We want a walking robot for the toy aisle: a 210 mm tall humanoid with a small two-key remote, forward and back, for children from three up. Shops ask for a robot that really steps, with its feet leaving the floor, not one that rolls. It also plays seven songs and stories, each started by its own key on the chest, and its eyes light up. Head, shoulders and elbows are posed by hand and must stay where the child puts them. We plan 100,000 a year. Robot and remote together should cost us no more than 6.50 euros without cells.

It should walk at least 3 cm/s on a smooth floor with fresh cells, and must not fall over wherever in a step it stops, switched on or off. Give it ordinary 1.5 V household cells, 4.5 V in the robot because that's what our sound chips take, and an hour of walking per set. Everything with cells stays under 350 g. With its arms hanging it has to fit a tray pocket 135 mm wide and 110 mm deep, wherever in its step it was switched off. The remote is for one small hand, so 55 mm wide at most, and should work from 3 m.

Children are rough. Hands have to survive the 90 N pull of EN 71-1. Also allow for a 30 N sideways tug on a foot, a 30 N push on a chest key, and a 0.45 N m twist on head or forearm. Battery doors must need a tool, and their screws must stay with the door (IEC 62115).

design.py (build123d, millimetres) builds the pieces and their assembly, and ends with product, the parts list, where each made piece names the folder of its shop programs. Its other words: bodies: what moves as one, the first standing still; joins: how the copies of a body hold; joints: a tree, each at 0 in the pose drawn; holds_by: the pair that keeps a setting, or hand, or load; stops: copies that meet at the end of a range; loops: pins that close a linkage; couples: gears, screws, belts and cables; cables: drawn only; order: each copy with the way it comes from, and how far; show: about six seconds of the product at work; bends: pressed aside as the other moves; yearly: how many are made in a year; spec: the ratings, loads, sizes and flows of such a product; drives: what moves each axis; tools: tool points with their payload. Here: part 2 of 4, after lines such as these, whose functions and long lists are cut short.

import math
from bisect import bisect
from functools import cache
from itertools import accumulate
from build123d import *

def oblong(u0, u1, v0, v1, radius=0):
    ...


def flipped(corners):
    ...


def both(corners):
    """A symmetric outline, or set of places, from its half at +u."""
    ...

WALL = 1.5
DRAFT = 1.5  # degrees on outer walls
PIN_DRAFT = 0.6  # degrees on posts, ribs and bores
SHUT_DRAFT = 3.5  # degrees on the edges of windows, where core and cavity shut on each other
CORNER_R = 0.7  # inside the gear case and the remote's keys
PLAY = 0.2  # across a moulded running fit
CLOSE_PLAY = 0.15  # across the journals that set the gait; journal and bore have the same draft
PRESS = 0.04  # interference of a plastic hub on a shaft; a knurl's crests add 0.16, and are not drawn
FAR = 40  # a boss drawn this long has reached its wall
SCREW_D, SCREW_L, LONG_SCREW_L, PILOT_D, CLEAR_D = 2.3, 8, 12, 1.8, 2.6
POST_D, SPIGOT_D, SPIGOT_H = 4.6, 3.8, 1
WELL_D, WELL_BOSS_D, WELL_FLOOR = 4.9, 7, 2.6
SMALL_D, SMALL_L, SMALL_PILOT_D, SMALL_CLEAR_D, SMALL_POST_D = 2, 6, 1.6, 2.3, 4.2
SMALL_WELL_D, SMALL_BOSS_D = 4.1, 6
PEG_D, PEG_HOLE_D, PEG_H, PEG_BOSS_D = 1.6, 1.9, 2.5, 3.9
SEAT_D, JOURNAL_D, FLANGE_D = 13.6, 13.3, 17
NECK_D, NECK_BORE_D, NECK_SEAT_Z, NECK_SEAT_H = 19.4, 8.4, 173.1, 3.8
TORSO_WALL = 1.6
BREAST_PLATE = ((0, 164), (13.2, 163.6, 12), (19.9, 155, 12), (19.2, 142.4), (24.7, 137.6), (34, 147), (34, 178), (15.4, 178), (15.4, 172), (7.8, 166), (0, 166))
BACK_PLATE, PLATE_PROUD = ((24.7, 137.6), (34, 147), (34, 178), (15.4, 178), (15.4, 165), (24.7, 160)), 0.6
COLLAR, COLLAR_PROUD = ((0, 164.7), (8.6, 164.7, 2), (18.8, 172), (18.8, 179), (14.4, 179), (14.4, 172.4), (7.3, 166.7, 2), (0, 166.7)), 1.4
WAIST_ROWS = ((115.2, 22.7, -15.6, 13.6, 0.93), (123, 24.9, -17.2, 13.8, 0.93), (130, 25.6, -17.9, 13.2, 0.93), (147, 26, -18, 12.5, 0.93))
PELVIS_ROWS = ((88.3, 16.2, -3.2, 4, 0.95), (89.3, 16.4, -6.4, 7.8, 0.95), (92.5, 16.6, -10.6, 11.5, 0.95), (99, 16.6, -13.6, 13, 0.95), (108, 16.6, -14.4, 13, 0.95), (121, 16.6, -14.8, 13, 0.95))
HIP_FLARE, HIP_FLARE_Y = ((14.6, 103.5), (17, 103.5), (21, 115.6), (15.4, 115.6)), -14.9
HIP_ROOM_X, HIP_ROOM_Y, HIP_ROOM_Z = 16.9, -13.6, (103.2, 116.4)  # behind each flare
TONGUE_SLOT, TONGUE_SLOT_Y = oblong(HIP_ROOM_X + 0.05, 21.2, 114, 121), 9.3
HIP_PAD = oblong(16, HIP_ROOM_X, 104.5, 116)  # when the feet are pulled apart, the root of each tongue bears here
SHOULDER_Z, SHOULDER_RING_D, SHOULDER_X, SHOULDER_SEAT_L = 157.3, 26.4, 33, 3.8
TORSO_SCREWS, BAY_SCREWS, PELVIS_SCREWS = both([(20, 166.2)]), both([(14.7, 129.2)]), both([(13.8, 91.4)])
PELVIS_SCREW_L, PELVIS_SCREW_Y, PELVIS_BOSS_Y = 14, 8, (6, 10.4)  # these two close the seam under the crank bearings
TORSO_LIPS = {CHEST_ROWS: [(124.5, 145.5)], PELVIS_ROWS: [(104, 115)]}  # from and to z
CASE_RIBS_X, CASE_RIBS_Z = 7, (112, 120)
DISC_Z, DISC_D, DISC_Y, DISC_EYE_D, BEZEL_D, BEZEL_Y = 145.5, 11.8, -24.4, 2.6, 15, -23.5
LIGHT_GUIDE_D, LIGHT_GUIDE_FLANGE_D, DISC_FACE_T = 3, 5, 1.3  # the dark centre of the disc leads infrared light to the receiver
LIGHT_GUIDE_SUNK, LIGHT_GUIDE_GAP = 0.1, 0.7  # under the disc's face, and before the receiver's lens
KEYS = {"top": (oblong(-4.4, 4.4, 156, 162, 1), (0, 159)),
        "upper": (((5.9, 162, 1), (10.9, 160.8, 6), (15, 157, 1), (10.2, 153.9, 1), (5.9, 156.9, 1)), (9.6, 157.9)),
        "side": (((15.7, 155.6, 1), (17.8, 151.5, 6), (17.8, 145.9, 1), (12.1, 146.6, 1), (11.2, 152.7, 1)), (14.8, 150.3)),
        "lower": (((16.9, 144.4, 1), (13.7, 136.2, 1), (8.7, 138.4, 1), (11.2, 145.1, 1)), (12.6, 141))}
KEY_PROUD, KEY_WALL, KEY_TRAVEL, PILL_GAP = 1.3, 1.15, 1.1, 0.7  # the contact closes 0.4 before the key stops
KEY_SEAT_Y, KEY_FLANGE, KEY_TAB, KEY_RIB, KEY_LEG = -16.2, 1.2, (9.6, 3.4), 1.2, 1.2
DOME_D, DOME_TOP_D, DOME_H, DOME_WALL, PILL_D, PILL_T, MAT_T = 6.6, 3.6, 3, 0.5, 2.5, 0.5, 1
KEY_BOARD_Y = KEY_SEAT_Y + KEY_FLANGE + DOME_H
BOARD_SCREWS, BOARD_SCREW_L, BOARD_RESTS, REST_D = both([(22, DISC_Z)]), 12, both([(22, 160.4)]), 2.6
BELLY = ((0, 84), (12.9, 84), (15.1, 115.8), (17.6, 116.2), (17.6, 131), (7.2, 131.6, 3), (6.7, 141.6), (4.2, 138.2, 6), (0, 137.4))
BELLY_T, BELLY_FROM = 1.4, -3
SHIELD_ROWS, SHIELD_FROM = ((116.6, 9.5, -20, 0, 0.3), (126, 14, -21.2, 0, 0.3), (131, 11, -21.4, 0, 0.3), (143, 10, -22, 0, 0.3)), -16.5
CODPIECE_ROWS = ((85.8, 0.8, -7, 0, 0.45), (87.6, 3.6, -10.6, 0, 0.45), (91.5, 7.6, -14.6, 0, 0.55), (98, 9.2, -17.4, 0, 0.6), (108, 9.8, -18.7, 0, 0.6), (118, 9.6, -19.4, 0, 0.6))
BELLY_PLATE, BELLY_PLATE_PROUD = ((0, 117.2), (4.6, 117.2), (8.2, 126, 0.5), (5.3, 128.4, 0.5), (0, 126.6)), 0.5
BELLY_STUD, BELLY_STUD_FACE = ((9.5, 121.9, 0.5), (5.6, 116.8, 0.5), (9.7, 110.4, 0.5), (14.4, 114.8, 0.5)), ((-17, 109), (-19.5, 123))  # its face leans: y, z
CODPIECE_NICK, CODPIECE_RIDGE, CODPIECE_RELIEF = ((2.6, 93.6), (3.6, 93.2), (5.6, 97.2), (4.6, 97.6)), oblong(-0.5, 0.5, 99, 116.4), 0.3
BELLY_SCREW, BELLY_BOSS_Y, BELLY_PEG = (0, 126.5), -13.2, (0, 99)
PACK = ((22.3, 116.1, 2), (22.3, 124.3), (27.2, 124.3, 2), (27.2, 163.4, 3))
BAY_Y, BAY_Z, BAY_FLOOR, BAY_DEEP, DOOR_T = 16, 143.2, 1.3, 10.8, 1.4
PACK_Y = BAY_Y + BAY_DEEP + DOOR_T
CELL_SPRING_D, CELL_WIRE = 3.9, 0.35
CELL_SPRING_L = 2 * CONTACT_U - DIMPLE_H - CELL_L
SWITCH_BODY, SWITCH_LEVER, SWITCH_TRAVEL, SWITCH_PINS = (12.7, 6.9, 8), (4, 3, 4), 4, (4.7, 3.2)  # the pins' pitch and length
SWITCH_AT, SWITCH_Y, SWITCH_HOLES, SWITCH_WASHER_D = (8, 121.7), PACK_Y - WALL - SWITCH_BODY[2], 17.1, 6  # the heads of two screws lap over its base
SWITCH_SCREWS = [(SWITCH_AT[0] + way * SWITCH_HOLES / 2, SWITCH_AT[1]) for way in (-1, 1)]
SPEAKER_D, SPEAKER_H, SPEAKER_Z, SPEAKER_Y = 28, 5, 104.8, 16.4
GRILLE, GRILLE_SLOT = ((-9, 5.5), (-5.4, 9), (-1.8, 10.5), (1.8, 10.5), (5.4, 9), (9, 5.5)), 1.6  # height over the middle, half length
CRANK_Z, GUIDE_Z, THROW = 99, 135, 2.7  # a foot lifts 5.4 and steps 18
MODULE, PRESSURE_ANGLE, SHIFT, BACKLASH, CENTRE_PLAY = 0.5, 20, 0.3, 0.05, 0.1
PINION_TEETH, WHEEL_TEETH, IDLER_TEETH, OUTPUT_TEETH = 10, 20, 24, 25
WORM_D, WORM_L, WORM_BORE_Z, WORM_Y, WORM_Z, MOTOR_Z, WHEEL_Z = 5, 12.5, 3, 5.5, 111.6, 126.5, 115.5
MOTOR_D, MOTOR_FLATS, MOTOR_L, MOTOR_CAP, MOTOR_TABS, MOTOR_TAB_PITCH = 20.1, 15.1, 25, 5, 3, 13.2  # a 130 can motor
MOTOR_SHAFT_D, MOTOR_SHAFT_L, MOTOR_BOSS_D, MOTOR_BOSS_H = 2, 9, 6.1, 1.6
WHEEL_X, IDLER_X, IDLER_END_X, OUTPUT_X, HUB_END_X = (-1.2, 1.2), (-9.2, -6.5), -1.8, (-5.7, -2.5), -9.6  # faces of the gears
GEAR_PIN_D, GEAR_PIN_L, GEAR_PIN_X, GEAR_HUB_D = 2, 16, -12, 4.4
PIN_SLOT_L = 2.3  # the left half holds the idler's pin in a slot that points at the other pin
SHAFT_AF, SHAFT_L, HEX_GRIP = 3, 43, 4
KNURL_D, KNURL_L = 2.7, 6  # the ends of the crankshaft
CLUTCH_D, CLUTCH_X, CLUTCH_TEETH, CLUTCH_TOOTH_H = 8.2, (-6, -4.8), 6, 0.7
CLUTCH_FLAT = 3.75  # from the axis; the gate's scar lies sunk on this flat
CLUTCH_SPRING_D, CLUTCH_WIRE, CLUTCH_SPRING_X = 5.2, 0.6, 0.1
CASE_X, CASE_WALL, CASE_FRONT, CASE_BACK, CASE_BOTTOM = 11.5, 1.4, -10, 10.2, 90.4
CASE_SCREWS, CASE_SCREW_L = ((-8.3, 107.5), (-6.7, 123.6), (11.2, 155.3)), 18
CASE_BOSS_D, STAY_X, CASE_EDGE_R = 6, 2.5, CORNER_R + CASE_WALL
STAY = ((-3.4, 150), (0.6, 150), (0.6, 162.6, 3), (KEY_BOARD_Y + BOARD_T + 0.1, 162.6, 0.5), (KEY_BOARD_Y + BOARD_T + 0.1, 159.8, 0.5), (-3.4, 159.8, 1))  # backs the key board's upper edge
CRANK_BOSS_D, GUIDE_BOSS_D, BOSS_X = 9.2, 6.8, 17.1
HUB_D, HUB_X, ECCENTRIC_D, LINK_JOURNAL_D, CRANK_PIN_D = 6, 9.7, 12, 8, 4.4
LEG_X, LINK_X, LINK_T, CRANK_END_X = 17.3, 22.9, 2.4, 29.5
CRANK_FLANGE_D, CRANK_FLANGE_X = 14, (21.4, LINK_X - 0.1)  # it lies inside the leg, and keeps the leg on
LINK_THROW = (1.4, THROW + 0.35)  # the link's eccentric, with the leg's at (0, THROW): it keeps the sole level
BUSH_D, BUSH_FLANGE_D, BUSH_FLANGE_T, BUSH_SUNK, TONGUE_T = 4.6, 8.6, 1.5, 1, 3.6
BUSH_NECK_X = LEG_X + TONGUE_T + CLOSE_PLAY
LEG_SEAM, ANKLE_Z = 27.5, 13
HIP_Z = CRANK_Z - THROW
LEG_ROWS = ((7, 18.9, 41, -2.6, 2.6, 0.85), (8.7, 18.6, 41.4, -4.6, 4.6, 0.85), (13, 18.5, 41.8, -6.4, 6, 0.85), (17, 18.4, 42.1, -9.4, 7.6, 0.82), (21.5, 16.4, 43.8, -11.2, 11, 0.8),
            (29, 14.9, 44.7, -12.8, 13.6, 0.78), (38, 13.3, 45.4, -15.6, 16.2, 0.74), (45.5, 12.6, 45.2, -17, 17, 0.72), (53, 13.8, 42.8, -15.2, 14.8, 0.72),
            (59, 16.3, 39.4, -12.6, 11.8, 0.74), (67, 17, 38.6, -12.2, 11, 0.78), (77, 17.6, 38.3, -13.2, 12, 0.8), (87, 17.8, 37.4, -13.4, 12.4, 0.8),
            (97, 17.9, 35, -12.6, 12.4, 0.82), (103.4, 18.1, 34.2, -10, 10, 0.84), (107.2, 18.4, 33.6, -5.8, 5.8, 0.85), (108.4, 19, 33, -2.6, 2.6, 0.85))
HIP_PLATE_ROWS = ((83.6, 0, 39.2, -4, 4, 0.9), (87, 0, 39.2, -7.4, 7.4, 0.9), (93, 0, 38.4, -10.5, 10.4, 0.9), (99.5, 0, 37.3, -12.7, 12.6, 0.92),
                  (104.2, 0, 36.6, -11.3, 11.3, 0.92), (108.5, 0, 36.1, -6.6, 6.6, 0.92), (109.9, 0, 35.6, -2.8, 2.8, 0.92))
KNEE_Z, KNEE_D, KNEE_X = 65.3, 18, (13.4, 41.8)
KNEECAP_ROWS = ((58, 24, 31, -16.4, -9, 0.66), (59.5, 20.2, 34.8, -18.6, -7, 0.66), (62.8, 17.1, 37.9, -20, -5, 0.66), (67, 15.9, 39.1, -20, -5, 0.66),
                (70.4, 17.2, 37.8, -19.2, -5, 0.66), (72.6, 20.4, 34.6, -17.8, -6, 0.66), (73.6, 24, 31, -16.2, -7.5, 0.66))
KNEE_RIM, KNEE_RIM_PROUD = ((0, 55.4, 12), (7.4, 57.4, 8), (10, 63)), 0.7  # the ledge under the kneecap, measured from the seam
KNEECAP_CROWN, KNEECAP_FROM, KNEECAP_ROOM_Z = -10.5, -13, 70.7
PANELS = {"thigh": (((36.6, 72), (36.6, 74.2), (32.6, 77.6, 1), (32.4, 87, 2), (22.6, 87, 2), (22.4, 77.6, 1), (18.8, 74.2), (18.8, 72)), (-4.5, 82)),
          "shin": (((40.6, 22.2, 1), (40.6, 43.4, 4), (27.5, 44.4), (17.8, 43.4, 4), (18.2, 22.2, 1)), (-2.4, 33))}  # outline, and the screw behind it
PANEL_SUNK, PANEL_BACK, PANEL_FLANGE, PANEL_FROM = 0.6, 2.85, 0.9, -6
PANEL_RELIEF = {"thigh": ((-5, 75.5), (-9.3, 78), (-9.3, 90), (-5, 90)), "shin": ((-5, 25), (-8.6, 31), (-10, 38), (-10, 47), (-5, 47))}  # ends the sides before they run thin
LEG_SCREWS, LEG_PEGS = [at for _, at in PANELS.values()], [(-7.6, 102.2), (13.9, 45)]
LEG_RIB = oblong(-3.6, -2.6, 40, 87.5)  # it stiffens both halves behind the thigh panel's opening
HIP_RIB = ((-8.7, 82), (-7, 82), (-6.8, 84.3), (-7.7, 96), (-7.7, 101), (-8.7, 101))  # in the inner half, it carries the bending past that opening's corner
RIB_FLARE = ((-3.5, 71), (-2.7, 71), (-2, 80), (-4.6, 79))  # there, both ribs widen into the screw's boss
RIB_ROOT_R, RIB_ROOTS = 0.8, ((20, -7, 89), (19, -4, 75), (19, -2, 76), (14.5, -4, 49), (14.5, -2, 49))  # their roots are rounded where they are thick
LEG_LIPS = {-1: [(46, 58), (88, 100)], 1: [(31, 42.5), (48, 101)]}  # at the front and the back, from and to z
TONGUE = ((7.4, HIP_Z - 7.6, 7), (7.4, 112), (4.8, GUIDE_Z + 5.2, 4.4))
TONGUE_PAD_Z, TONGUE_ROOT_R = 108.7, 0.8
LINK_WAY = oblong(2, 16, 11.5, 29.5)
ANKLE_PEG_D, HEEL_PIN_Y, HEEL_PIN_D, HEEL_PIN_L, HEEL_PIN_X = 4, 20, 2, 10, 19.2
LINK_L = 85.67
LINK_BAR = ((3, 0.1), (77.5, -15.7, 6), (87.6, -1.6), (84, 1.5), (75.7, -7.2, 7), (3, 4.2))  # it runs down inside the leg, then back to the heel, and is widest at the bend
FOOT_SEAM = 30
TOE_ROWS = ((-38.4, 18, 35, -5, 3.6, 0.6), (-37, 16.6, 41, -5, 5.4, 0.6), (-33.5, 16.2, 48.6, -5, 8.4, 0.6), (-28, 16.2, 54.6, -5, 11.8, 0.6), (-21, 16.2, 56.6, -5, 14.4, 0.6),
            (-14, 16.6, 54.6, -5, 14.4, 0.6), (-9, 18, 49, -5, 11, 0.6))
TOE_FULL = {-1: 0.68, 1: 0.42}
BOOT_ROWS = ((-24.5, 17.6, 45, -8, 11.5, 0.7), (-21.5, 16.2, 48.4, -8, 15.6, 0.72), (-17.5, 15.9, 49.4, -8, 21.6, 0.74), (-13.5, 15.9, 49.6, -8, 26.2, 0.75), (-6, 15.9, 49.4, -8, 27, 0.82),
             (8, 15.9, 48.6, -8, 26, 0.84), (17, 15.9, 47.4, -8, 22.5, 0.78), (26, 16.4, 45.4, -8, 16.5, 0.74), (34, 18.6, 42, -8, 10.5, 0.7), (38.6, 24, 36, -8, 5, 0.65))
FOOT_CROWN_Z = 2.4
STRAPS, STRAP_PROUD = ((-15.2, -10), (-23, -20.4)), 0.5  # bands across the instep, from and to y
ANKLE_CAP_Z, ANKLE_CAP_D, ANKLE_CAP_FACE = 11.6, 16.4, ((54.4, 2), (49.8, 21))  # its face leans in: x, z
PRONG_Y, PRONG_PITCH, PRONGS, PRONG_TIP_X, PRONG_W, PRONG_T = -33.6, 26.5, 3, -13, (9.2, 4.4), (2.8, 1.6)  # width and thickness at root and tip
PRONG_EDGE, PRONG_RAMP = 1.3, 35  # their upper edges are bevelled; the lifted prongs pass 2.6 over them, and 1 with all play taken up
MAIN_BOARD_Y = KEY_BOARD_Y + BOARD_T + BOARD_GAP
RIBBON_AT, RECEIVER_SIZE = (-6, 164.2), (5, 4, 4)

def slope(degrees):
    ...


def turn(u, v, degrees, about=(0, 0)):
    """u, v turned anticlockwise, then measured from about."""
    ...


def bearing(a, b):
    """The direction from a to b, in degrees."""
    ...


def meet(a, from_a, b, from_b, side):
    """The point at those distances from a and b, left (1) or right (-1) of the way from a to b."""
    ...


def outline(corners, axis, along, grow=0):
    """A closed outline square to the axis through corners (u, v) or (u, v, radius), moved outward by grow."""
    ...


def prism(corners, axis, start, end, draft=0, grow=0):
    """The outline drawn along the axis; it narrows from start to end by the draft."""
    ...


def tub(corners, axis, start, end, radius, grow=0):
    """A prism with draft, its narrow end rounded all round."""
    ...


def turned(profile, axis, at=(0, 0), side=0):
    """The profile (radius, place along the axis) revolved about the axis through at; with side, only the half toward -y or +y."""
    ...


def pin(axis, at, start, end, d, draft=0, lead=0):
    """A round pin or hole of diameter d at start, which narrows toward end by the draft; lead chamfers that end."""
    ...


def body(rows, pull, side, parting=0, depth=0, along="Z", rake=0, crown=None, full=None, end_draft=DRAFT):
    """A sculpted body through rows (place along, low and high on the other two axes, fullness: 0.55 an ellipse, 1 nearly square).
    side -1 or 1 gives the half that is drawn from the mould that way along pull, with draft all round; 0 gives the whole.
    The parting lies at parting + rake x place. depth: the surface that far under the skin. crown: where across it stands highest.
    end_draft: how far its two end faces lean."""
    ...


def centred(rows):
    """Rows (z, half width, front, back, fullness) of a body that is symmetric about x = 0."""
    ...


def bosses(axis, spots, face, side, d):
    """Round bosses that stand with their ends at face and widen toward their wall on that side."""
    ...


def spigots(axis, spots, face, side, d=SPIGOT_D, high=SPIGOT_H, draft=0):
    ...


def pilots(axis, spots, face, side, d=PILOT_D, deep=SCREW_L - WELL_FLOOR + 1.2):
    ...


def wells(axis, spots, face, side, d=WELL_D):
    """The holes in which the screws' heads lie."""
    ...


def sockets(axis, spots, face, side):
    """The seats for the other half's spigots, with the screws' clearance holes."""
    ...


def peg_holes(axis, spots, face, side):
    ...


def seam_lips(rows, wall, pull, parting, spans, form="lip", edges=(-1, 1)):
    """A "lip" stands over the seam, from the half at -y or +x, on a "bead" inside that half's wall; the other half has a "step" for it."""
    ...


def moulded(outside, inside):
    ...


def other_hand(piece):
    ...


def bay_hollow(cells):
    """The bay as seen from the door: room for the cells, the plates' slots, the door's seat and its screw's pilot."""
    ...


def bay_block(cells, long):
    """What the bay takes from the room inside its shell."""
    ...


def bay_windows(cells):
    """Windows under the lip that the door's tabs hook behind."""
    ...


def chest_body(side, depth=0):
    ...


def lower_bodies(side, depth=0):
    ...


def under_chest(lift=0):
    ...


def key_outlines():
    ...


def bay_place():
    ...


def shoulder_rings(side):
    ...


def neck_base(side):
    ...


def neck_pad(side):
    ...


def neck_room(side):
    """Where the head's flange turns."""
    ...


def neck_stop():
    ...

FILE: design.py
def under_waist(side):
    """Beside the pelvis the waist's underside leans, for the tongues' slots open in it."""
    z = WAIST_ROWS[0][0]
    wedge = [(0, z), (side * FAR / 2, z + FAR / 2 * slope(SHUT_DRAFT)), (side * FAR / 2, z - 2), (0, z - 2)]
    return [prism(wedge, "X", way * PELVIS_ROWS[-1][1], way * FAR) for way in (1, -1)]


def torso_seats(side):
    """Half bores on the parting for shoulders, neck and the gear case's bearings, and slots for the legs' tongues."""
    inner = SHOULDER_X - SHOULDER_SEAT_L
    seat = [(0, 21), (SHOULDER_RING_D / 2 - 2.2, 21), (SHOULDER_RING_D / 2 - 1.8, inner - 0.2), (SEAT_D / 2, inner), (SEAT_D / 2, SHOULDER_X + 0.3), (0, SHOULDER_X + 3)]
    neck = [(0, NECK_SEAT_Z - 6), (SEAT_D / 2, NECK_SEAT_Z - 6), (SEAT_D / 2, NECK_SEAT_Z + 0.3), (0, NECK_SEAT_Z + 3)]
    crank = [(0, -HIP_ROOM_X - 2), (CRANK_BOSS_D / 2 + 0.05, -HIP_ROOM_X - 0.3), (CRANK_BOSS_D / 2 + 0.05, HIP_ROOM_X + 0.3), (0, HIP_ROOM_X + 2)]
    return [*(turned([(r, way * x) for r, x in seat], "X", (0, SHOULDER_Z), side) for way in (1, -1)), turned(neck, "Z", side=side), turned(crank, "X", (0, CRANK_Z), side),
            *(prism(slot, "Y", 0, side * TONGUE_SLOT_Y, PIN_DRAFT) - under_waist(side) for slot in (TONGUE_SLOT, flipped(TONGUE_SLOT)))]


def torso_joint_y():
    """The torso's middle screws go in through the floor of the battery bay."""
    return BAY_Y - 2 - WELL_FLOOR


def torso_lips(form="lip"):
    return [lip for rows, spans in TORSO_LIPS.items() for lip in seam_lips(centred(rows), TORSO_WALL, "Y", 0, spans, form)]


def hip_room(hand):
    """Where the top of a leg moves, behind the flare."""
    pad = prism(oblong(hand * HIP_ROOM_X, hand * FAR, CRANK_Z, GUIDE_Z), "Y", 0, HIP_ROOM_Y, PIN_DRAFT)
    return pad & prism(oblong(0, hand * WAIST_ROWS[1][1], *HIP_ROOM_Z), "Y", 0, HIP_ROOM_Y, SHUT_DRAFT)


@cache
def torso_front_outside():
    with BuildPart() as front:
        add(chest_body(-1))
        add(chest_body(-1, -PLATE_PROUD) & prism(both(BREAST_PLATE), "Y", 1, -26, DRAFT / 2))
        add(chest_body(-1, -COLLAR_PROUD) & prism(both(COLLAR), "Y", 1, -22, DRAFT / 2))
        add(pin("Y", (0, DISC_Z), -19, BEZEL_Y, BEZEL_D + 1.6, 10))
        add(under_chest(), mode=Mode.SUBTRACT)
        add(prism(both(BELLY), "Y", -14, -26, -PIN_DRAFT, 0.1), mode=Mode.SUBTRACT)
        for part in lower_bodies(-1):
            add(part)
        add([*shoulder_rings(-1), neck_base(-1)])
        add([prism(flare, "Y", 0, HIP_FLARE_Y, PIN_DRAFT) for flare in (HIP_FLARE, flipped(HIP_FLARE))])
        add(bosses("Y", [BELLY_SCREW], BELLY_BOSS_Y, -1, SMALL_POST_D + PLAY), mode=Mode.SUBTRACT)
        add([pin("Y", at, torso_joint_y(), -0.5, SMALL_POST_D - 0.1, -PIN_DRAFT) for at in BAY_SCREWS])
        add(spigots("Y", BAY_SCREWS, torso_joint_y(), -1, draft=DRAFT) + spigots("Y", TORSO_SCREWS, 0, -1, draft=DRAFT) + torso_lips())
    return front.part


@cache
def torso_front_inside():
    with BuildPart() as room:
        add(chest_body(-1, TORSO_WALL))
        add(under_chest(TORSO_WALL + 0.2), mode=Mode.SUBTRACT)
        add(prism(both(BELLY), "Y", -13, -26, -PIN_DRAFT, 1.3), mode=Mode.SUBTRACT)
        for part in lower_bodies(-1, TORSO_WALL):
            add(part)
        add(neck_room(-1))
        add([prism(key, "Y", KEY_SEAT_Y, -26, -PIN_DRAFT, 1.25) for key in key_outlines()], mode=Mode.SUBTRACT)  # the keys' guides
        add([*bosses("Y", [(0, DISC_Z)], KEY_SEAT_Y, -1, DISC_D + 2.4), neck_pad(-1)], mode=Mode.SUBTRACT)
        add(torso_seats(-1))
        add([hip_room(hand) for hand in (1, -1)])
        add(torso_lips("bead"), mode=Mode.SUBTRACT)
        add(bosses("Y", TORSO_SCREWS, 0, -1, POST_D + 0.2) + bosses("Y", BAY_SCREWS, 0, -1, SMALL_POST_D + 0.2) + bosses("Y", PELVIS_SCREWS, 0, -1, SMALL_POST_D)
            + bosses("Y", BOARD_SCREWS, KEY_BOARD_Y, -1, SMALL_POST_D) + bosses("Y", BOARD_RESTS, MAIN_BOARD_Y, -1, REST_D) + bosses("Y", [BELLY_SCREW], BELLY_BOSS_Y + 1.4, -1, WELL_BOSS_D), mode=Mode.SUBTRACT)
        add([prism(oblong(x - 0.5, x + 0.5, *CASE_RIBS_Z), "Y", CASE_FRONT - 0.1, -20, -PIN_DRAFT) for x in (CASE_RIBS_X, -CASE_RIBS_X)], mode=Mode.SUBTRACT)
        add([prism(key, "Y", KEY_SEAT_Y + 1, -26, PIN_DRAFT, PLAY) for key in key_outlines()])
        add(pin("Y", (0, DISC_Z), KEY_SEAT_Y + 1, BEZEL_Y, DISC_D + PLAY, PIN_DRAFT))
        add(pilots("Y", BAY_SCREWS, torso_joint_y(), -1, SMALL_PILOT_D, 10) + pilots("Y", TORSO_SCREWS, 0, -1, deep=10) + pilots("Y", BOARD_SCREWS, KEY_BOARD_Y, -1, SMALL_PILOT_D, 6.6)
            + pilots("Y", PELVIS_SCREWS, 0, -1, SMALL_PILOT_D, PELVIS_SCREW_L - PELVIS_SCREW_Y + 0.7))
        add([pin("Y", BELLY_SCREW, BELLY_BOSS_Y + 2, BELLY_BOSS_Y - 0.5, SMALL_CLEAR_D), pin("Y", BELLY_PEG, -10, -15, SMALL_CLEAR_D)])
    return room.part


def make_torso_front():
    return moulded(torso_front_outside(), torso_front_inside())


@cache
def torso_back_outside():
    with BuildPart() as back:
        add(chest_body(1))
        for plate in (BACK_PLATE, flipped(BACK_PLATE)):
            add(chest_body(1, -PLATE_PROUD) & prism(plate, "Y", -1, 20, DRAFT / 2))
        add(chest_body(1, -COLLAR_PROUD) & prism(both(COLLAR), "Y", -1, 20, DRAFT / 2))
        for part in lower_bodies(1):
            add(part)
        add(under_waist(1), mode=Mode.SUBTRACT)
        add([*shoulder_rings(1), neck_base(1)])
        add(prism(both(PACK), "Y", 1, PACK_Y, DRAFT * 2 / 3))
        add(pin("Y", (0, SPEAKER_Z), 2, SPEAKER_Y + 2.4, SPEAKER_D + 3.4, PIN_DRAFT, 0.8))
        add([prism(pad, "Y", 0, TONGUE_SLOT_Y - 1, PIN_DRAFT) for pad in (HIP_PAD, flipped(HIP_PAD))])
        add([pin("Y", at, 0, PELVIS_BOSS_Y[1], SMALL_BOSS_D, PIN_DRAFT) for at in PELVIS_SCREWS])
        add(bosses("Y", PELVIS_SCREWS, PELVIS_SCREW_Y, 1, SMALL_WELL_D), mode=Mode.SUBTRACT)
        add(bay_place() * bay_hollow(3), mode=Mode.SUBTRACT)
        add(wells("Y", TORSO_SCREWS, 0, 1) + [pin("Y", at, torso_joint_y() + WELL_FLOOR, BAY_Y + 1, SMALL_WELL_D) for at in BAY_SCREWS], mode=Mode.SUBTRACT)
    return back.part


@cache
def torso_back_inside():
    (x, z), slot = SWITCH_AT, ((SWITCH_LEVER[0] + SWITCH_TRAVEL + 1) / 2, (SWITCH_LEVER[1] + 1) / 2)
    gear_case = prism(case_outline(), "X", -CASE_X - PLAY, CASE_X + PLAY, grow=0.1)
    speaker = [(0, 3), (SPEAKER_D / 2 + 0.25, 3), (SPEAKER_D / 2 + 0.1, SPEAKER_Y), (SPEAKER_D / 2 - 2, SPEAKER_Y), (SPEAKER_D / 2 - 2.1, SPEAKER_Y + 1), (0, SPEAKER_Y + 1)]
    with BuildPart() as room:
        add(chest_body(1, TORSO_WALL))
        for part in lower_bodies(1, TORSO_WALL):
            add(part)
        add(prism(both(PACK), "Y", 2, PACK_Y - WALL, DRAFT * 2 / 3, -WALL))
        add([turned(speaker, "Y", (0, SPEAKER_Z)), neck_room(1), prism(oblong(-6.5, 6.5, 115, 122), "Y", 2, SPEAKER_Y - 0.6, PIN_DRAFT)])
        add([bay_place() * block for block in bay_block(3, FAR)], mode=Mode.SUBTRACT)
        add([neck_pad(1), neck_stop()], mode=Mode.SUBTRACT)
        add(torso_seats(1))
        add(bosses("Y", BAY_SCREWS, torso_joint_y(), 1, SMALL_BOSS_D) + bosses("Y", TORSO_SCREWS, 0, 1, WELL_BOSS_D)
            + bosses("Y", PELVIS_SCREWS, 0, 1, SMALL_POST_D) + bosses("Y", SWITCH_SCREWS, SWITCH_Y, 1, SMALL_POST_D), mode=Mode.SUBTRACT)
        add([boss - gear_case for boss in bosses("Y", PELVIS_SCREWS, PELVIS_BOSS_Y[0], 1, SMALL_BOSS_D - 0.4)], mode=Mode.SUBTRACT)
        add(sockets("Y", BAY_SCREWS, torso_joint_y(), 1) + sockets("Y", TORSO_SCREWS, 0, 1)
            + pilots("Y", PELVIS_SCREWS, 0, 1, SMALL_CLEAR_D + 0.1, PELVIS_SCREW_Y + 0.5) + pilots("Y", SWITCH_SCREWS, SWITCH_Y, 1, SMALL_PILOT_D, SMALL_L + 1))
        add(torso_lips("step"))
        add([bay_place() * window for window in bay_windows(3)])
        add(prism(oblong(x - slot[0], x + slot[0], z - slot[1], z + slot[1], 0.4), "Y", PACK_Y - 3, PACK_Y + 1))
        add([prism(oblong(-half, half, SPEAKER_Z + up - GRILLE_SLOT / 2, SPEAKER_Z + up + GRILLE_SLOT / 2, GRILLE_SLOT / 2), "Y", SPEAKER_Y, SPEAKER_Y + 3) for up, half in GRILLE])
    return room.part


def make_torso_back():
    return moulded(torso_back_outside(), torso_back_inside())


@cache
def belly_outside():
    shield, codpiece = lambda depth: body(centred(SHIELD_ROWS), "Y", -1, SHIELD_FROM, depth), lambda depth: body(centred(CODPIECE_ROWS), "Y", -1, BELLY_FROM + 1, depth)
    relief = lambda corners: prism(corners, "Y", -10, -26, PIN_DRAFT)
    stud_face = prism([*BELLY_STUD_FACE, *((-12, z) for _, z in reversed(BELLY_STUD_FACE))], "X", -FAR, FAR)
    with BuildPart() as cover:
        for part in lower_bodies(-1, -BELLY_T):
            add(part)
        add(shield(0))
        add(codpiece(0))
        add(shield(-BELLY_PLATE_PROUD) & relief(both(BELLY_PLATE)))
        add([stud_face & relief(stud) for stud in (BELLY_STUD, flipped(BELLY_STUD))])
        add(codpiece(-CODPIECE_RELIEF) & prism(CODPIECE_RIDGE, "Y", -14, -22, PIN_DRAFT))
        add([prism(nick, "Y", -10, -20, -PIN_DRAFT) - codpiece(CODPIECE_RELIEF) for nick in (CODPIECE_NICK, flipped(CODPIECE_NICK))], mode=Mode.SUBTRACT)
        add(prism(both(BELLY), "Y", BELLY_FROM, -26, PIN_DRAFT, 0.1), mode=Mode.INTERSECT)
    return cover.part


@cache
def belly_inside():
    (z, *sizes), *upper = WAIST_ROWS
    with BuildPart() as room:
        add(body(centred(((z - 0.6, *sizes), *upper)), "Y", -1, depth=-0.15, end_draft=SHUT_DRAFT))  # beside the cover, the mould shuts on its ends
        add(body(centred(PELVIS_ROWS), "Y", -1, depth=-0.15))
        add(bosses("Y", [BELLY_SCREW], BELLY_BOSS_Y, -1, SMALL_POST_D) + bosses("Y", [BELLY_PEG], -11.2, -1, SMALL_CLEAR_D - 0.35), mode=Mode.SUBTRACT)
        add(pilots("Y", [BELLY_SCREW], BELLY_BOSS_Y, -1, SMALL_PILOT_D, SMALL_L))
    return room.part


def make_belly_cover():
    return moulded(belly_outside(), belly_inside())


def key_bar(middle, long, wide, radius=0, out=0):
    """A bar across a key, pointing at the disc; out shifts it away from the disc."""
    return [(*turn(u + out, v, bearing((0, DISC_Z), middle), middle), r) for u, v, r in oblong(-long / 2, long / 2, -wide / 2, wide / 2, radius)]


def key_legs(middle, grow=0):
    """The outlines of a key's two legs, which land on the board at the end of its travel."""
    return [key_bar(middle, KEY_LEG + 2 * grow, KEY_TAB[1] - 1.2 + 2 * grow, 0.4, way * (KEY_TAB[0] - KEY_LEG - 0.1) / 2) for way in (-1, 1)]


@cache
def key_outside(name):
    corners, middle = KEYS[name]
    with BuildPart() as key:
        add(chest_body(-1, -KEY_PROUD) & prism(corners, "Y", KEY_SEAT_Y + KEY_FLANGE, -26, PIN_DRAFT))
        add(prism(key_bar(middle, *KEY_TAB, 0.6), "Y", KEY_SEAT_Y + KEY_FLANGE, KEY_SEAT_Y))
        add([prism(leg, "Y", KEY_SEAT_Y + KEY_FLANGE, KEY_BOARD_Y - KEY_TRAVEL, PIN_DRAFT) for leg in key_legs(middle)])
    return key.part


@cache
def key_inside(name):
    corners, middle = KEYS[name]
    with BuildPart() as room:
        add(chest_body(-1, 0.1) & prism(corners, "Y", KEY_SEAT_Y + KEY_FLANGE, -26, PIN_DRAFT, -KEY_WALL))
        add(prism(key_bar(middle, KEY_TAB[0], KEY_RIB), "Y", KEY_SEAT_Y + KEY_FLANGE, -26, -PIN_DRAFT), mode=Mode.SUBTRACT)  # presses the dome
    return room.part


@cache
def chest_key(name):
    return moulded(key_outside(name), key_inside(name))


def make_top_key():
    return chest_key("top")


def make_upper_key_left():
    return chest_key("upper")


def make_upper_key_right():
    return other_hand(chest_key("upper"))


def make_side_key_left():
    return chest_key("side")


def make_side_key_right():
    return other_hand(chest_key("side"))


def make_lower_key_left():
    return chest_key("lower")


def make_lower_key_right():
    return other_hand(chest_key("lower"))


@cache
def disc_outside():
    r, back = DISC_D / 2, KEY_SEAT_Y + KEY_FLANGE
    with BuildPart() as disc:
        add(turned([(0, KEY_BOARD_Y - MAT_T), (r - 0.05, KEY_BOARD_Y - MAT_T), (r, back), (r + 1, back), (r + 1, KEY_SEAT_Y), (r, KEY_SEAT_Y),
                    (r - 0.1, DISC_Y + 0.7), (r - 0.6, DISC_Y + 0.2), (4, DISC_Y + 0.2), (3.7, DISC_Y), (0, DISC_Y)], "Y", (0, DISC_Z)))
    return disc.part


@cache
def disc_inside():
    r = DISC_D / 2 - 1.1
    with BuildPart() as room:
        add(turned([(0, KEY_BOARD_Y), (r, KEY_BOARD_Y), (r - 0.15, DISC_Y + DISC_FACE_T), (DISC_EYE_D / 2, DISC_Y + DISC_FACE_T), (DISC_EYE_D / 2, DISC_Y - 1), (0, DISC_Y - 1)], "Y", (0, DISC_Z)))
    return room.part


def make_chest_disc():
    return moulded(disc_outside(), disc_inside())


def make_light_guide():
    """Its flange is glued behind the disc's face. A knock on the chest misses its nose, and its other end stays clear of the receiver's lens."""
    nose, seat, end = (DISC_EYE_D - 0.1) / 2, DISC_Y + DISC_FACE_T, KEY_BOARD_Y - RECEIVER_SIZE[2] - LIGHT_GUIDE_GAP
    with BuildPart() as guide:
        add(pin("Y", (0, DISC_Z), seat, DISC_Y + LIGHT_GUIDE_SUNK, 2 * nose))
        fillet(guide.edges().group_by(Axis.Y)[0], 0.3)
        add(pin("Y", (0, DISC_Z), seat, seat + KEY_FLANGE, LIGHT_GUIDE_FLANGE_D))
        add(pin("Y", (0, DISC_Z), seat + KEY_FLANGE, end, LIGHT_GUIDE_D, PIN_DRAFT))
    return guide.part


# ---------------------------------------------------------------- gears and gear case
# Gears are drawn about z, which lies along the robot's x.

def centre_distance(teeth):
    return MODULE * (PINION_TEETH + teeth) / 2 + CENTRE_PLAY


def wheel_at():
    return WORM_Y - (WORM_D + MODULE * WHEEL_TEETH) / 2 - CENTRE_PLAY / 2, WHEEL_Z


def idler_at():
    return meet((0, CRANK_Z), centre_distance(OUTPUT_TEETH), wheel_at(), centre_distance(IDLER_TEETH), -1)


def toothed(teeth, shift, start, end, backlash=BACKLASH, draft=0):
    """An involute spur gear, with a tooth toward +x; it narrows from start to end by the draft."""
    pitch, angle = MODULE * teeth / 2, math.radians(PRESSURE_ANGLE)
    base, involute = pitch * math.cos(angle), lambda a: math.tan(a) - a

    def rim(z, less):
        tip, root = pitch + MODULE * (1 + shift) - less, pitch - MODULE * (1.25 - shift) - less
        half = lambda r: math.degrees((MODULE * (math.pi / 2 + 2 * shift * math.tan(angle)) - backlash) / (2 * pitch) - less / base + involute(angle) - involute(math.acos(min(base / r, 1))))
        radii, edges = [root, *(max(base, root) + (tip - max(base, root)) * f for f in (0.25, 0.5, 0.75, 1))], []
        for k in range(teeth):
            at = lambda r, way, tooth=k: Vector(*turn(r, 0, 360 * tooth / teeth + way * half(r)), z)
            edges += [Edge.make_spline([at(r, -1) for r in radii]), Edge.make_line(at(tip, -1), at(tip, 1)),
                      Edge.make_spline([at(r, 1) for r in reversed(radii)]), Edge.make_line(at(root, 1), at(root, -1, k + 1))]
        return Wire(edges)

    if draft:
        return Solid.make_loft([rim(start, 0), rim(end, abs(end - start) * slope(draft))], ruled=True)
    return Solid.extrude(Face(rim(start, 0)), (0, 0, end - start))


def hexagon(across_flats):
    return [turn(across_flats / math.sqrt(3), 0, 60 * k) for k in range(6)]


def make_worm():
    lead, tip, root = math.pi * MODULE, WORM_D / 2 + MODULE, WORM_D / 2 - 1.25 * MODULE
    gap = lambda r: lead / 4 + (r - WORM_D / 2) * slope(PRESSURE_ANGLE)
    section = Face(Wire.make_polygon([(root, 0, -gap(root)), (tip + 0.2, 0, -gap(tip + 0.2)), (tip + 0.2, 0, gap(tip + 0.2)), (root, 0, gap(root))]))
    groove = Solid.sweep(section, Wire([Edge.make_helix(lead, lead, WORM_D / 2)]), is_frenet=True)
    with BuildPart() as worm:
        with Locations(Rot(Z=45)):
            add(pin("Z", (0, 0), 0, WORM_L, 2 * tip))
        for k in range(-1, int(WORM_L / lead) + 2):
            add(Pos(Z=k * lead) * groove, mode=Mode.SUBTRACT)
        add(pin("Z", (0, 0), WORM_BORE_Z, WORM_L + 1, MOTOR_SHAFT_D - PRESS), mode=Mode.SUBTRACT)
    return worm.part

def make_worm_wheel():
    with BuildPart() as wheel:
        add(toothed(WHEEL_TEETH, 0, WHEEL_X[1], WHEEL_X[0], BACKLASH, PIN_DRAFT))
        add(pin("Z", (0, 0), WHEEL_X[0], IDLER_X[1] + 0.3, MODULE * (PINION_TEETH + 3) + 0.1, DRAFT))
        add(toothed(PINION_TEETH, SHIFT, IDLER_X[1] + 0.3, HUB_END_X, BACKLASH / 2, PIN_DRAFT))
        Cylinder(GEAR_PIN_D / 2 + 0.05, FAR, mode=Mode.SUBTRACT)
    return wheel.part


def make_idler_gear():
    with BuildPart() as gear:
        add(toothed(IDLER_TEETH, -SHIFT, *IDLER_X))
        add(toothed(PINION_TEETH, SHIFT, IDLER_X[1], IDLER_END_X))
        add(pin("Z", (0, 0), HUB_END_X, IDLER_X[0], GEAR_HUB_D))
        Cylinder(GEAR_PIN_D / 2 + 0.05, FAR, mode=Mode.SUBTRACT)
    return gear.part


def clutch_teeth(inner, outer, more=0):
    """Ridges with flanks at 45 degrees on the clutch ring's face; the output gear has their grooves."""
    high, face = CLUTCH_TOOTH_H + more, CLUTCH_X[1]
    tooth = prism([(-high - 0.4, face - 0.2), (high + 0.4, face - 0.2), (0.2, face + high), (-0.2, face + high)], "X", inner, outer)
    return [Rot(Z=360 * k / CLUTCH_TEETH) * tooth for k in range(CLUTCH_TEETH)]


def clutch_pocket():
    with BuildPart() as pocket:
        add(pin("Z", (0, 0), OUTPUT_X[0] - 1, CLUTCH_X[1], CLUTCH_D + 0.4))
        add(clutch_teeth(2.55, CLUTCH_D / 2 - 0.05, 0.03))
    return pocket.part


def make_output_gear():
    """Free on the shaft, with a cup for the spring that presses it on the clutch ring; an overload lifts it over the ridges."""
    with BuildPart() as gear:
        add(toothed(OUTPUT_TEETH, -SHIFT, *OUTPUT_X))
        add(pin("Z", (0, 0), OUTPUT_X[1], HUB_X - CLUTCH_TOOTH_H - 0.4, CLUTCH_D, PIN_DRAFT))
        add([clutch_pocket(), pin("Z", (0, 0), CLUTCH_SPRING_X, CASE_X, CLUTCH_SPRING_D + 0.3, -PIN_DRAFT)], mode=Mode.SUBTRACT)
        Cylinder(SHAFT_AF / math.sqrt(3) + 0.06, FAR, mode=Mode.SUBTRACT)
    return gear.part


def make_clutch_ring():
    """Fast on the hexagon; its stem bears on the right crank."""
    with BuildPart() as ring:
        add(pin("Z", (0, 0), *CLUTCH_X, CLUTCH_D))
        add(pin("Z", (0, 0), CLUTCH_X[0], -HUB_X, GEAR_HUB_D + 0.3, PIN_DRAFT))
        add(clutch_teeth(2.7, CLUTCH_D / 2 - 0.2))
        split(bisect_by=Plane.XZ.offset(CLUTCH_FLAT), keep=Keep.BOTTOM)
        add(prism(hexagon(SHAFT_AF - PRESS), "Z", -FAR, FAR), mode=Mode.SUBTRACT)
    return ring.part


def coil(outer, wire, fitted):
    with BuildPart() as spring:
        with BuildSketch():
            Circle(outer / 2)
            Circle(outer / 2 - wire, mode=Mode.SUBTRACT)
        extrude(amount=fitted)
    return spring.part


def make_clutch_spring():
    return coil(CLUTCH_SPRING_D, CLUTCH_WIRE, HUB_X - CLUTCH_SPRING_X)


def make_cell_spring():
    return coil(CELL_SPRING_D, CELL_WIRE, CELL_SPRING_L)


def shaft_profile(length, d):
    """Radius and place along a shaft whose two ends are stepped down, pointed and knurled."""
    end, r = length / 2, KNURL_D / 2
    half = [(d / 2, end - KNURL_L - 0.3), (r, end - KNURL_L + 0.2), (r, end - 0.4), (r - 0.2, end), (0, end)]
    return [*((a, -z) for a, z in reversed(half)), *half]


def make_crankshaft():
    with BuildPart() as shaft:
        add(turned(shaft_profile(SHAFT_L, SHAFT_AF * 1.16), "Z"))
        add(prism(hexagon(SHAFT_AF), "Z", -FAR, FAR), mode=Mode.INTERSECT)
    return shaft.part


@cache
def crank_outside():
    """The left crank about x, its eccentric up: hub, the leg's eccentric, flange, the link's eccentric, and the pin for the leg's outer half."""
    with BuildPart() as crank:
        add(pin("X", (0, 0), LEG_X, HUB_X, HUB_D + 0.08, PIN_DRAFT, 0.3))
        add(pin("X", (0, THROW), CRANK_FLANGE_X[0], LEG_X, ECCENTRIC_D, PIN_DRAFT, 0.2))
        add(pin("X", (0, THROW), *CRANK_FLANGE_X, CRANK_FLANGE_D, PIN_DRAFT))
        add(pin("X", LINK_THROW, CRANK_FLANGE_X[1], LINK_X + LINK_T + 0.1, LINK_JOURNAL_D, PIN_DRAFT, 0.3))
        add(pin("X", (0, THROW), LINK_X, CRANK_END_X, CRANK_PIN_D, PIN_DRAFT, 0.3))
        add(pin("X", (0, THROW), SHAFT_L / 2 + 1.3, CRANK_END_X + 1, 1.6, -PIN_DRAFT), mode=Mode.SUBTRACT)
    return crank.part


@cache
def crank_inside():
    """The shaft's hexagon carries the torque and sets the crank's angle; its knurled end holds the crank on."""
    shoulder = SHAFT_L / 2 - KNURL_L
    with BuildPart() as room:
        add(pin("X", (0, 0), shoulder - HEX_GRIP, HUB_X - 1, SHAFT_AF * 1.18, -1))
        add(prism(hexagon(SHAFT_AF - PRESS), "X", HUB_X, shoulder + 0.3))
        add(pin("X", (0, 0), shoulder, SHAFT_L / 2, KNURL_D - PRESS))
        add([pin("X", turn(0, 3.9, 52 * k, (0, THROW)), LEG_X, CRANK_FLANGE_X[0], 2.1, DRAFT) for k in range(-2, 3)])  # coring
    return room.part


def make_crank_left():
    return moulded(crank_outside(), crank_inside())


def make_crank_right():
    return other_hand(make_crank_left())


def make_guide_bush():
    """Screwed into a boss of the gear case; the leg's tongue slides between that boss and the flange."""
    with BuildPart() as bush:
        add(pin("Z", (0, 0), BUSH_NECK_X, BOSS_X - BUSH_SUNK, BUSH_D, lead=0.3))
        add(pin("Z", (0, 0), BUSH_NECK_X, BUSH_NECK_X + BUSH_FLANGE_T, BUSH_FLANGE_D))
        add(pin("Z", (0, 0), 0, FAR, SCREW_D + 0.15), mode=Mode.SUBTRACT)
    return bush.part


def case_outline():
    front, back, top = WORM_Y - MOTOR_FLATS / 2 - WALL, WORM_Y + MOTOR_FLATS / 2 + WALL, MOTOR_Z + MOTOR_L + WALL
    round_r = CASE_EDGE_R + 0.2
    return [(CASE_FRONT, CASE_BOTTOM, 8.5), (CASE_BACK, CASE_BOTTOM, 8.5), (CASE_BACK, MOTOR_Z - WALL, CORNER_R), (back, MOTOR_Z - WALL, round_r), (back, top, round_r), (front, top, round_r),
            (front, MOTOR_Z + 0.4, CORNER_R), (CASE_FRONT + 1.6, MOTOR_Z + 0.4, 3), (CASE_FRONT, 119, 6)]


def pin_slot():
    """The two halves' pin seats never lie quite alike; the slot takes up the difference."""
    return [(*turn(u, v, bearing(wheel_at(), idler_at()), idler_at()), r) for u, v, r in oblong(-PIN_SLOT_L / 2, PIN_SLOT_L / 2, -GEAR_PIN_D / 2, GEAR_PIN_D / 2, GEAR_PIN_D / 2)]


@cache
def case_outside(side):
    with BuildPart() as case:
        add(tub(case_outline(), "X", 0, side * CASE_X, CASE_EDGE_R))
        add(prism(STAY, "X", 0, side * STAY_X, PIN_DRAFT))
        add([pin("X", at, 0, side * CASE_X, CASE_BOSS_D + 0.2, PIN_DRAFT) for at in CASE_SCREWS])
        add(pin("X", (0, GUIDE_Z), side * (CASE_X - CASE_EDGE_R - 0.5), side * BOSS_X, GUIDE_BOSS_D, PIN_DRAFT))
        add(pin("X", (0, CRANK_Z), side * (CASE_X - 1), side * BOSS_X, CRANK_BOSS_D + 0.1, PIN_DRAFT))
        add(pin("X", (0, CRANK_Z), side * (CASE_X - 1), side * (PELVIS_ROWS[3][1] - TORSO_WALL - 0.55), CRANK_BOSS_D + 1.6, PIN_DRAFT))  # stops against the pelvis
        add(pin("X", (0, CRANK_Z), side * LEG_X, side * HUB_X, HUB_D + 0.08 + CLOSE_PLAY, PIN_DRAFT), mode=Mode.SUBTRACT)
        add([pin("X", (0, GUIDE_Z), side * LEG_X, side * (BOSS_X - BUSH_SUNK), BUSH_D + 0.04),
             *pilots("X", [(0, GUIDE_Z)], side * (BOSS_X - BUSH_SUNK), -side, deep=BOSS_X - BUSH_SUNK - HUB_X)], mode=Mode.SUBTRACT)
        if side < 0:
            add([pin("X", at, 1 - CASE_X, GEAR_PIN_X - 1.2, GEAR_HUB_D) for at in (wheel_at(), idler_at())])
        else:
            add(spigots("X", CASE_SCREWS, 0, side))
            add(pin("X", idler_at(), 0.5, IDLER_END_X + 0.15, GEAR_HUB_D - 0.1, PIN_DRAFT))
            add([pin("X", at, GEAR_PIN_X + GEAR_PIN_L + 1.4, CASE_X + 1, GEAR_PIN_D, -DRAFT) for at in (wheel_at(), idler_at())], mode=Mode.SUBTRACT)  # coring
    return case.part


@cache
def case_inside(side):
    inner, top = side * (CASE_X - CASE_WALL), MOTOR_Z + MOTOR_L
    gears = [(CASE_FRONT + CASE_WALL, CASE_BOTTOM + CASE_WALL, 7.1), (CASE_BACK - CASE_WALL + 0.1, CASE_BOTTOM + CASE_WALL, 7.1),
             (CASE_BACK - CASE_WALL + 0.1, MOTOR_Z - CASE_WALL, CORNER_R + 0.2), (CASE_FRONT + 3, MOTOR_Z - CASE_WALL, CORNER_R + 0.2), (CASE_FRONT + CASE_WALL, 119, 4)]
    r = (MOTOR_BOSS_D + 0.1) / 2
    boss = turned([(0, MOTOR_Z - 3), (r, MOTOR_Z - 3), (r, top + WALL + 0.2), (0, top + 4)], "Z", (0, WORM_Y))
    with BuildPart() as room:
        add(tub(gears, "X", 0, inner, CORNER_R))
        add(tub(oblong(WORM_Y - MOTOR_FLATS / 2, WORM_Y + MOTOR_FLATS / 2, MOTOR_Z, top, CORNER_R + 0.05), "X", 0, inner, CORNER_R, 0.11))  # the motor's cradle
        add(prism(oblong(WORM_Y - 2, WORM_Y + 2, top - 1, top + 3), "X", 0, side * 8, SHUT_DRAFT))  # its terminals
        add(prism(oblong(WORM_Y - 3, WORM_Y + 3, MOTOR_Z + 13, MOTOR_Z + 22, 2.5), "X", inner - side, side * CASE_X))  # a vent
        add(boss)
        add(bosses("X", CASE_SCREWS, 0, side, POST_D if side > 0 else CASE_BOSS_D), mode=Mode.SUBTRACT)
        if side < 0:
            add(bosses("X", [wheel_at(), idler_at()], HUB_END_X - 0.15, side, GEAR_HUB_D), mode=Mode.SUBTRACT)
            add(sockets("X", CASE_SCREWS, 0, side) + [pin("X", at, -2, -CASE_X - 1, CLEAR_D - 0.02, PIN_DRAFT) for at in CASE_SCREWS])
        else:
            add(bosses("X", [wheel_at()], WHEEL_X[1] + 0.15, side, GEAR_HUB_D) + bosses("X", [idler_at()], 0, side, GEAR_HUB_D), mode=Mode.SUBTRACT)
            add(pilots("X", CASE_SCREWS, 0, side, deep=CASE_SCREW_L - CASE_X + 1.5))
        seat = GEAR_PIN_X + (GEAR_PIN_L + 0.2) * (side > 0)
        add(pin("X", wheel_at(), seat, seat - side * 7, GEAR_PIN_D, -PIN_DRAFT))
        add(prism(pin_slot(), "X", seat, seat - 7, -PIN_DRAFT) if side > 0 else pin("X", idler_at(), seat, seat + 7, GEAR_PIN_D, -PIN_DRAFT))
    return room.part


def make_gear_case_left():
    return moulded(case_outside(1), case_inside(1))


def make_gear_case_right():
    return moulded(case_outside(-1), case_inside(-1))


# ---------------------------------------------------------------- leg: side -1 is the inner half, 1 the outer

def leg_body(side, depth=0):
    return body(LEG_ROWS, "X", side, LEG_SEAM, depth)


def knee_disc(side, depth=0):
    face, r = KNEE_X[side > 0] - side * depth, KNEE_D / 2 - depth
    return turned([(0, LEG_SEAM), (r + 0.5, LEG_SEAM), (r, face - side * 1.2), (r - 1.2, face), (0, face)], "X", (0, KNEE_Z))


def leg_lips(form="lip"):
    return [lip for edge, spans in LEG_LIPS.items() for lip in seam_lips(LEG_ROWS, WALL, "X", LEG_SEAM, spans, form, [edge])]


def tongue_room():
    """It leaves the tongue standing free."""
    with BuildPart() as room:
        add(prism(oblong(-12, 12, TONGUE_PAD_Z, GUIDE_Z + 12), "X", LEG_SEAM, LEG_X + TONGUE_T, SHUT_DRAFT))
        fillet(room.faces().sort_by(Axis.X)[0].edges().sort_by(Axis.Z)[0], TONGUE_ROOT_R)
    return room.part


@cache
def leg_outside(side):
    with BuildPart() as leg:
        add(leg_body(side))
        add(body(KNEECAP_ROWS, "X", side, LEG_SEAM, crown=KNEECAP_CROWN))
        add(leg_body(side, -KNEE_RIM_PROUD) & Pos(X=LEG_SEAM) * prism(both(KNEE_RIM), "Y", -7, -FAR / 2, DRAFT))
        add(knee_disc(side))
        if side > 0:
            add(body(HIP_PLATE_ROWS, "X", side, LEG_SEAM))
            add(spigots("X", LEG_SCREWS, LEG_SEAM, side) + spigots("X", LEG_PEGS, LEG_SEAM, side, PEG_D, PEG_H) + leg_lips())
            add(pin("X", (0, HIP_Z), LEG_SEAM + 0.5, LINK_X + LINK_T + 0.25, CRANK_PIN_D + 3, DRAFT))
        else:
            add(prism(both(TONGUE), "X", LEG_SEAM, LEG_X, PIN_DRAFT))
            add(wells("X", LEG_SCREWS, LEG_SEAM, side), mode=Mode.SUBTRACT)
        add(pin("X", (0, ANKLE_Z), LEG_ROWS[2][1 + (side > 0)] + side, LEG_SEAM + side * 4, ANKLE_PEG_D + 0.08 + CLOSE_PLAY, PIN_DRAFT), mode=Mode.SUBTRACT)
    return leg.part


@cache
def leg_inside(side):
    slot, hip_end = (BUSH_D + CLOSE_PLAY) / 2, CRANK_FLANGE_X[0] - 0.1
    kneecap = prism(oblong(-FAR, KNEECAP_FROM, KNEE_Z, KNEECAP_ROWS[-1][0] + 0.2), "X", LEG_SEAM - side, LEG_SEAM + side * 15, -PIN_DRAFT)  # it laps over the thigh panel
    with BuildPart() as room:
        add(leg_body(side, WALL))
        add(body(KNEECAP_ROWS, "X", side, LEG_SEAM, WALL, crown=KNEECAP_CROWN) & prism(oblong(-FAR, 0, KNEE_Z - 10, KNEECAP_ROOM_Z), "X", LEG_SEAM - side, LEG_SEAM + side * 15, PIN_DRAFT))
        add(knee_disc(side, WALL))
        add([prism(corners, "Y", PANEL_FROM, -FAR / 2, grow=0.15) - kneecap for corners, _ in PANELS.values()])
        if side < 0:
            add(prism(LINK_WAY, "X", LEG_SEAM, LINK_X - 0.4, PIN_DRAFT))
        for rib in (LEG_RIB, RIB_FLARE, HIP_RIB) if side < 0 else (LEG_RIB,):
            add(prism(rib, "X", LEG_SEAM + side * 0.5, LEG_SEAM + side * FAR / 2, -PIN_DRAFT), mode=Mode.SUBTRACT)
        add(bosses("X", [(0, ANKLE_Z)], LEG_SEAM + side * 5, side, ANKLE_PEG_D + 2.3) + bosses("X", LEG_PEGS, LEG_SEAM, side, PEG_BOSS_D), mode=Mode.SUBTRACT)
        if side > 0:
            add(bosses("X", LEG_SCREWS, LEG_SEAM, side, POST_D) + bosses("X", [(0, HIP_Z)], LEG_SEAM, side, CRANK_PIN_D + 3.2), mode=Mode.SUBTRACT)
            add(leg_lips("bead"), mode=Mode.SUBTRACT)
            add(pilots("X", LEG_SCREWS, LEG_SEAM, side))
            add(pin("X", (0, HIP_Z), LINK_X, LEG_SEAM + 6, CRANK_PIN_D + PLAY + 0.06, PIN_DRAFT))
        else:
            add(bosses("X", LEG_SCREWS, LEG_SEAM, side, WELL_BOSS_D) + bosses("X", [(0, HIP_Z)], hip_end, side, ECCENTRIC_D + 4), mode=Mode.SUBTRACT)
            fillet([min(room.edges(), key=lambda edge: math.dist(edge @ 0.5, root)) for root in RIB_ROOTS], RIB_ROOT_R)
            add(sockets("X", LEG_SCREWS, LEG_SEAM, side) + peg_holes("X", LEG_PEGS, LEG_SEAM, side) + leg_lips("step"))
            add(pin("X", (0, HIP_Z), CRANK_FLANGE_X[0], LEG_X - 1, ECCENTRIC_D + CLOSE_PLAY, PIN_DRAFT))
            add(tongue_room())
            add(prism(oblong(-slot, slot, GUIDE_Z - 2 * THROW - slot - 0.4, GUIDE_Z + slot + 0.4, slot), "X", LEG_X - 0.1, LINK_X, -PIN_DRAFT))
    return room.part


@cache
def leg_half(side):
    return moulded(leg_outside(side), leg_inside(side))


def make_leg_inner_left():
    return leg_half(-1)


def make_leg_inner_right():
    return other_hand(leg_half(-1))


def make_leg_outer_left():
    return leg_half(1)


def make_leg_outer_right():
    return other_hand(leg_half(1))


def panel_fork(name):
    """A rib that rests on the leg's screw post."""
    _, (y, z) = PANELS[name]
    return prism(oblong(LEG_SEAM + 1.4, LEG_SEAM + 2.4, z - 3.6, z + 3.6), "Y", y, -FAR / 2, -PIN_DRAFT)


@cache
def panel_outside(name):
    corners, _ = PANELS[name]
    with BuildPart() as panel:
        add(leg_body(0, PANEL_SUNK) & prism(corners, "Y", PANEL_FROM - 0.2, -FAR / 2, PIN_DRAFT))
        add(leg_body(0, WALL + 0.1) & prism(corners, "Y", PANEL_FROM - 0.2, -FAR / 2, PIN_DRAFT, PANEL_FLANGE))
        add(panel_fork(name) & prism(corners, "Y", 0, PANEL_FROM - 1))
    return panel.part


@cache
def panel_inside(name):
    corners, post = PANELS[name]
    with BuildPart() as room:
        add(leg_body(0, PANEL_BACK))
        add(prism(PANEL_RELIEF[name], "X", LEG_SEAM - 16, LEG_SEAM + 16))
        add(prism(corners, "Y", PANEL_FROM - 0.2, -FAR / 2, SHUT_DRAFT, 2), mode=Mode.INTERSECT)
        add(panel_fork(name), mode=Mode.SUBTRACT)
        add(pin("X", post, LEG_SEAM + 1, LEG_SEAM + 3, POST_D + 0.14))
    return room.part


@cache
def leg_panel(name):
    return moulded(panel_outside(name), panel_inside(name))


def make_thigh_panel_left():
    return leg_panel("thigh")


def make_thigh_panel_right():
    return other_hand(leg_panel("thigh"))


def make_shin_panel_left():
    return leg_panel("shin")


def make_shin_panel_right():
    return other_hand(leg_panel("shin"))


def make_level_link():
    """From the crank's second eccentric, at the origin, to the pin in the heel, on x."""
    eyes = ((0, LINK_JOURNAL_D + 0.12), (LINK_L, HEEL_PIN_D + 0.1))
    with BuildPart() as link:
        with BuildSketch():
            add(Face(outline(LINK_BAR, "Z", 0)))
            for x, bore in eyes:
                with Locations((x, 0)):
                    Circle(bore / 2 + 1.6)
        extrude(amount=LINK_T)
        with Locations((0, 0, LINK_T)):
            for x, bore in eyes:
                with Locations((x, 0)):
                    CounterSinkHole(bore / 2, bore / 2 + 0.3, counter_sink_angle=90)
    return link.part


# ---------------------------------------------------------------- foot: side -1 is the inner half, with the prongs

def toe_body(side, depth=0):
    return body(TOE_ROWS, "X", side, FOOT_SEAM, depth, "Y", crown=FOOT_CROWN_Z, full=TOE_FULL[side])


def boot_body(side, depth=0):
    return body(BOOT_ROWS, "X", side, FOOT_SEAM, depth, "Y", crown=FOOT_CROWN_Z)


def under_sole(side, lift=0, rise=0):
    near, far = FOOT_SEAM - side, FOOT_SEAM + side * 50
    return prism([(near, lift - slope(rise)), (far, lift + 50 * slope(rise)), (far, -15), (near, -15)], "Y", -50, 50)


def prong(y):
    root = BOOT_ROWS[4][1] + 1.4
    plan = [(root, y - PRONG_W[0] / 2), (root, y + PRONG_W[0] / 2), (PRONG_TIP_X, y + PRONG_W[1] / 2, 2), (PRONG_TIP_X, y - PRONG_W[1] / 2, 1.5)]
    plan = [(FOOT_SEAM - 1, y - PRONG_W[0] / 2 - 0.2), (FOOT_SEAM - 1, y + PRONG_W[0] / 2 + 0.2), *plan[1:], plan[0]]
    edge_on = [(FOOT_SEAM, -1), (FOOT_SEAM, PRONG_T[0] + 0.5), (PRONG_TIP_X - 1, PRONG_T[1]), (PRONG_TIP_X - 1, -1)]
    roof = lambda x, wide: outline([(y, PRONG_EDGE + wide / 2 * slope(PRONG_RAMP)), *((y + way * (wide / 2 + 3 / slope(PRONG_RAMP)), PRONG_EDGE - 3) for way in (-1, 1))], "X", x)
    ramps = Solid.make_loft([roof(FOOT_SEAM, PRONG_W[0] + 2.1), roof(PRONG_TIP_X - 1, PRONG_W[1])], ruled=True)
    return prism(plan, "Z", -2.5, 4) & prism(edge_on, "Y", y - 10, y + 10) & ramps


def ankle_cap(depth=0):
    r, face = ANKLE_CAP_D / 2 - depth, [(x - depth, z) for x, z in ANKLE_CAP_FACE]
    drum = turned([(0, FOOT_SEAM), (r + 0.3, FOOT_SEAM), (r, 48.6), (r - 2.4, 55), (0, 55)], "X", (0, ANKLE_CAP_Z))
    return drum & prism([(FOOT_SEAM - 1, face[0][1]), *face, (FOOT_SEAM - 1, face[1][1])], "Y", -r - 1, r + 1)


def straps(side):
    """The rear one ends in the ankle's opening, so its edge leans."""
    span = "X", FOOT_SEAM, FOOT_SEAM + side * 30
    lean = prism(oblong(-FAR, STRAPS[0][1] - 0.1, 0, 50), *span, SHUT_DRAFT)
    return [boot_body(side, -STRAP_PROUD) & (prism(oblong(start, end, 9, 40), *span, PIN_DRAFT) & lean) for start, end in STRAPS]
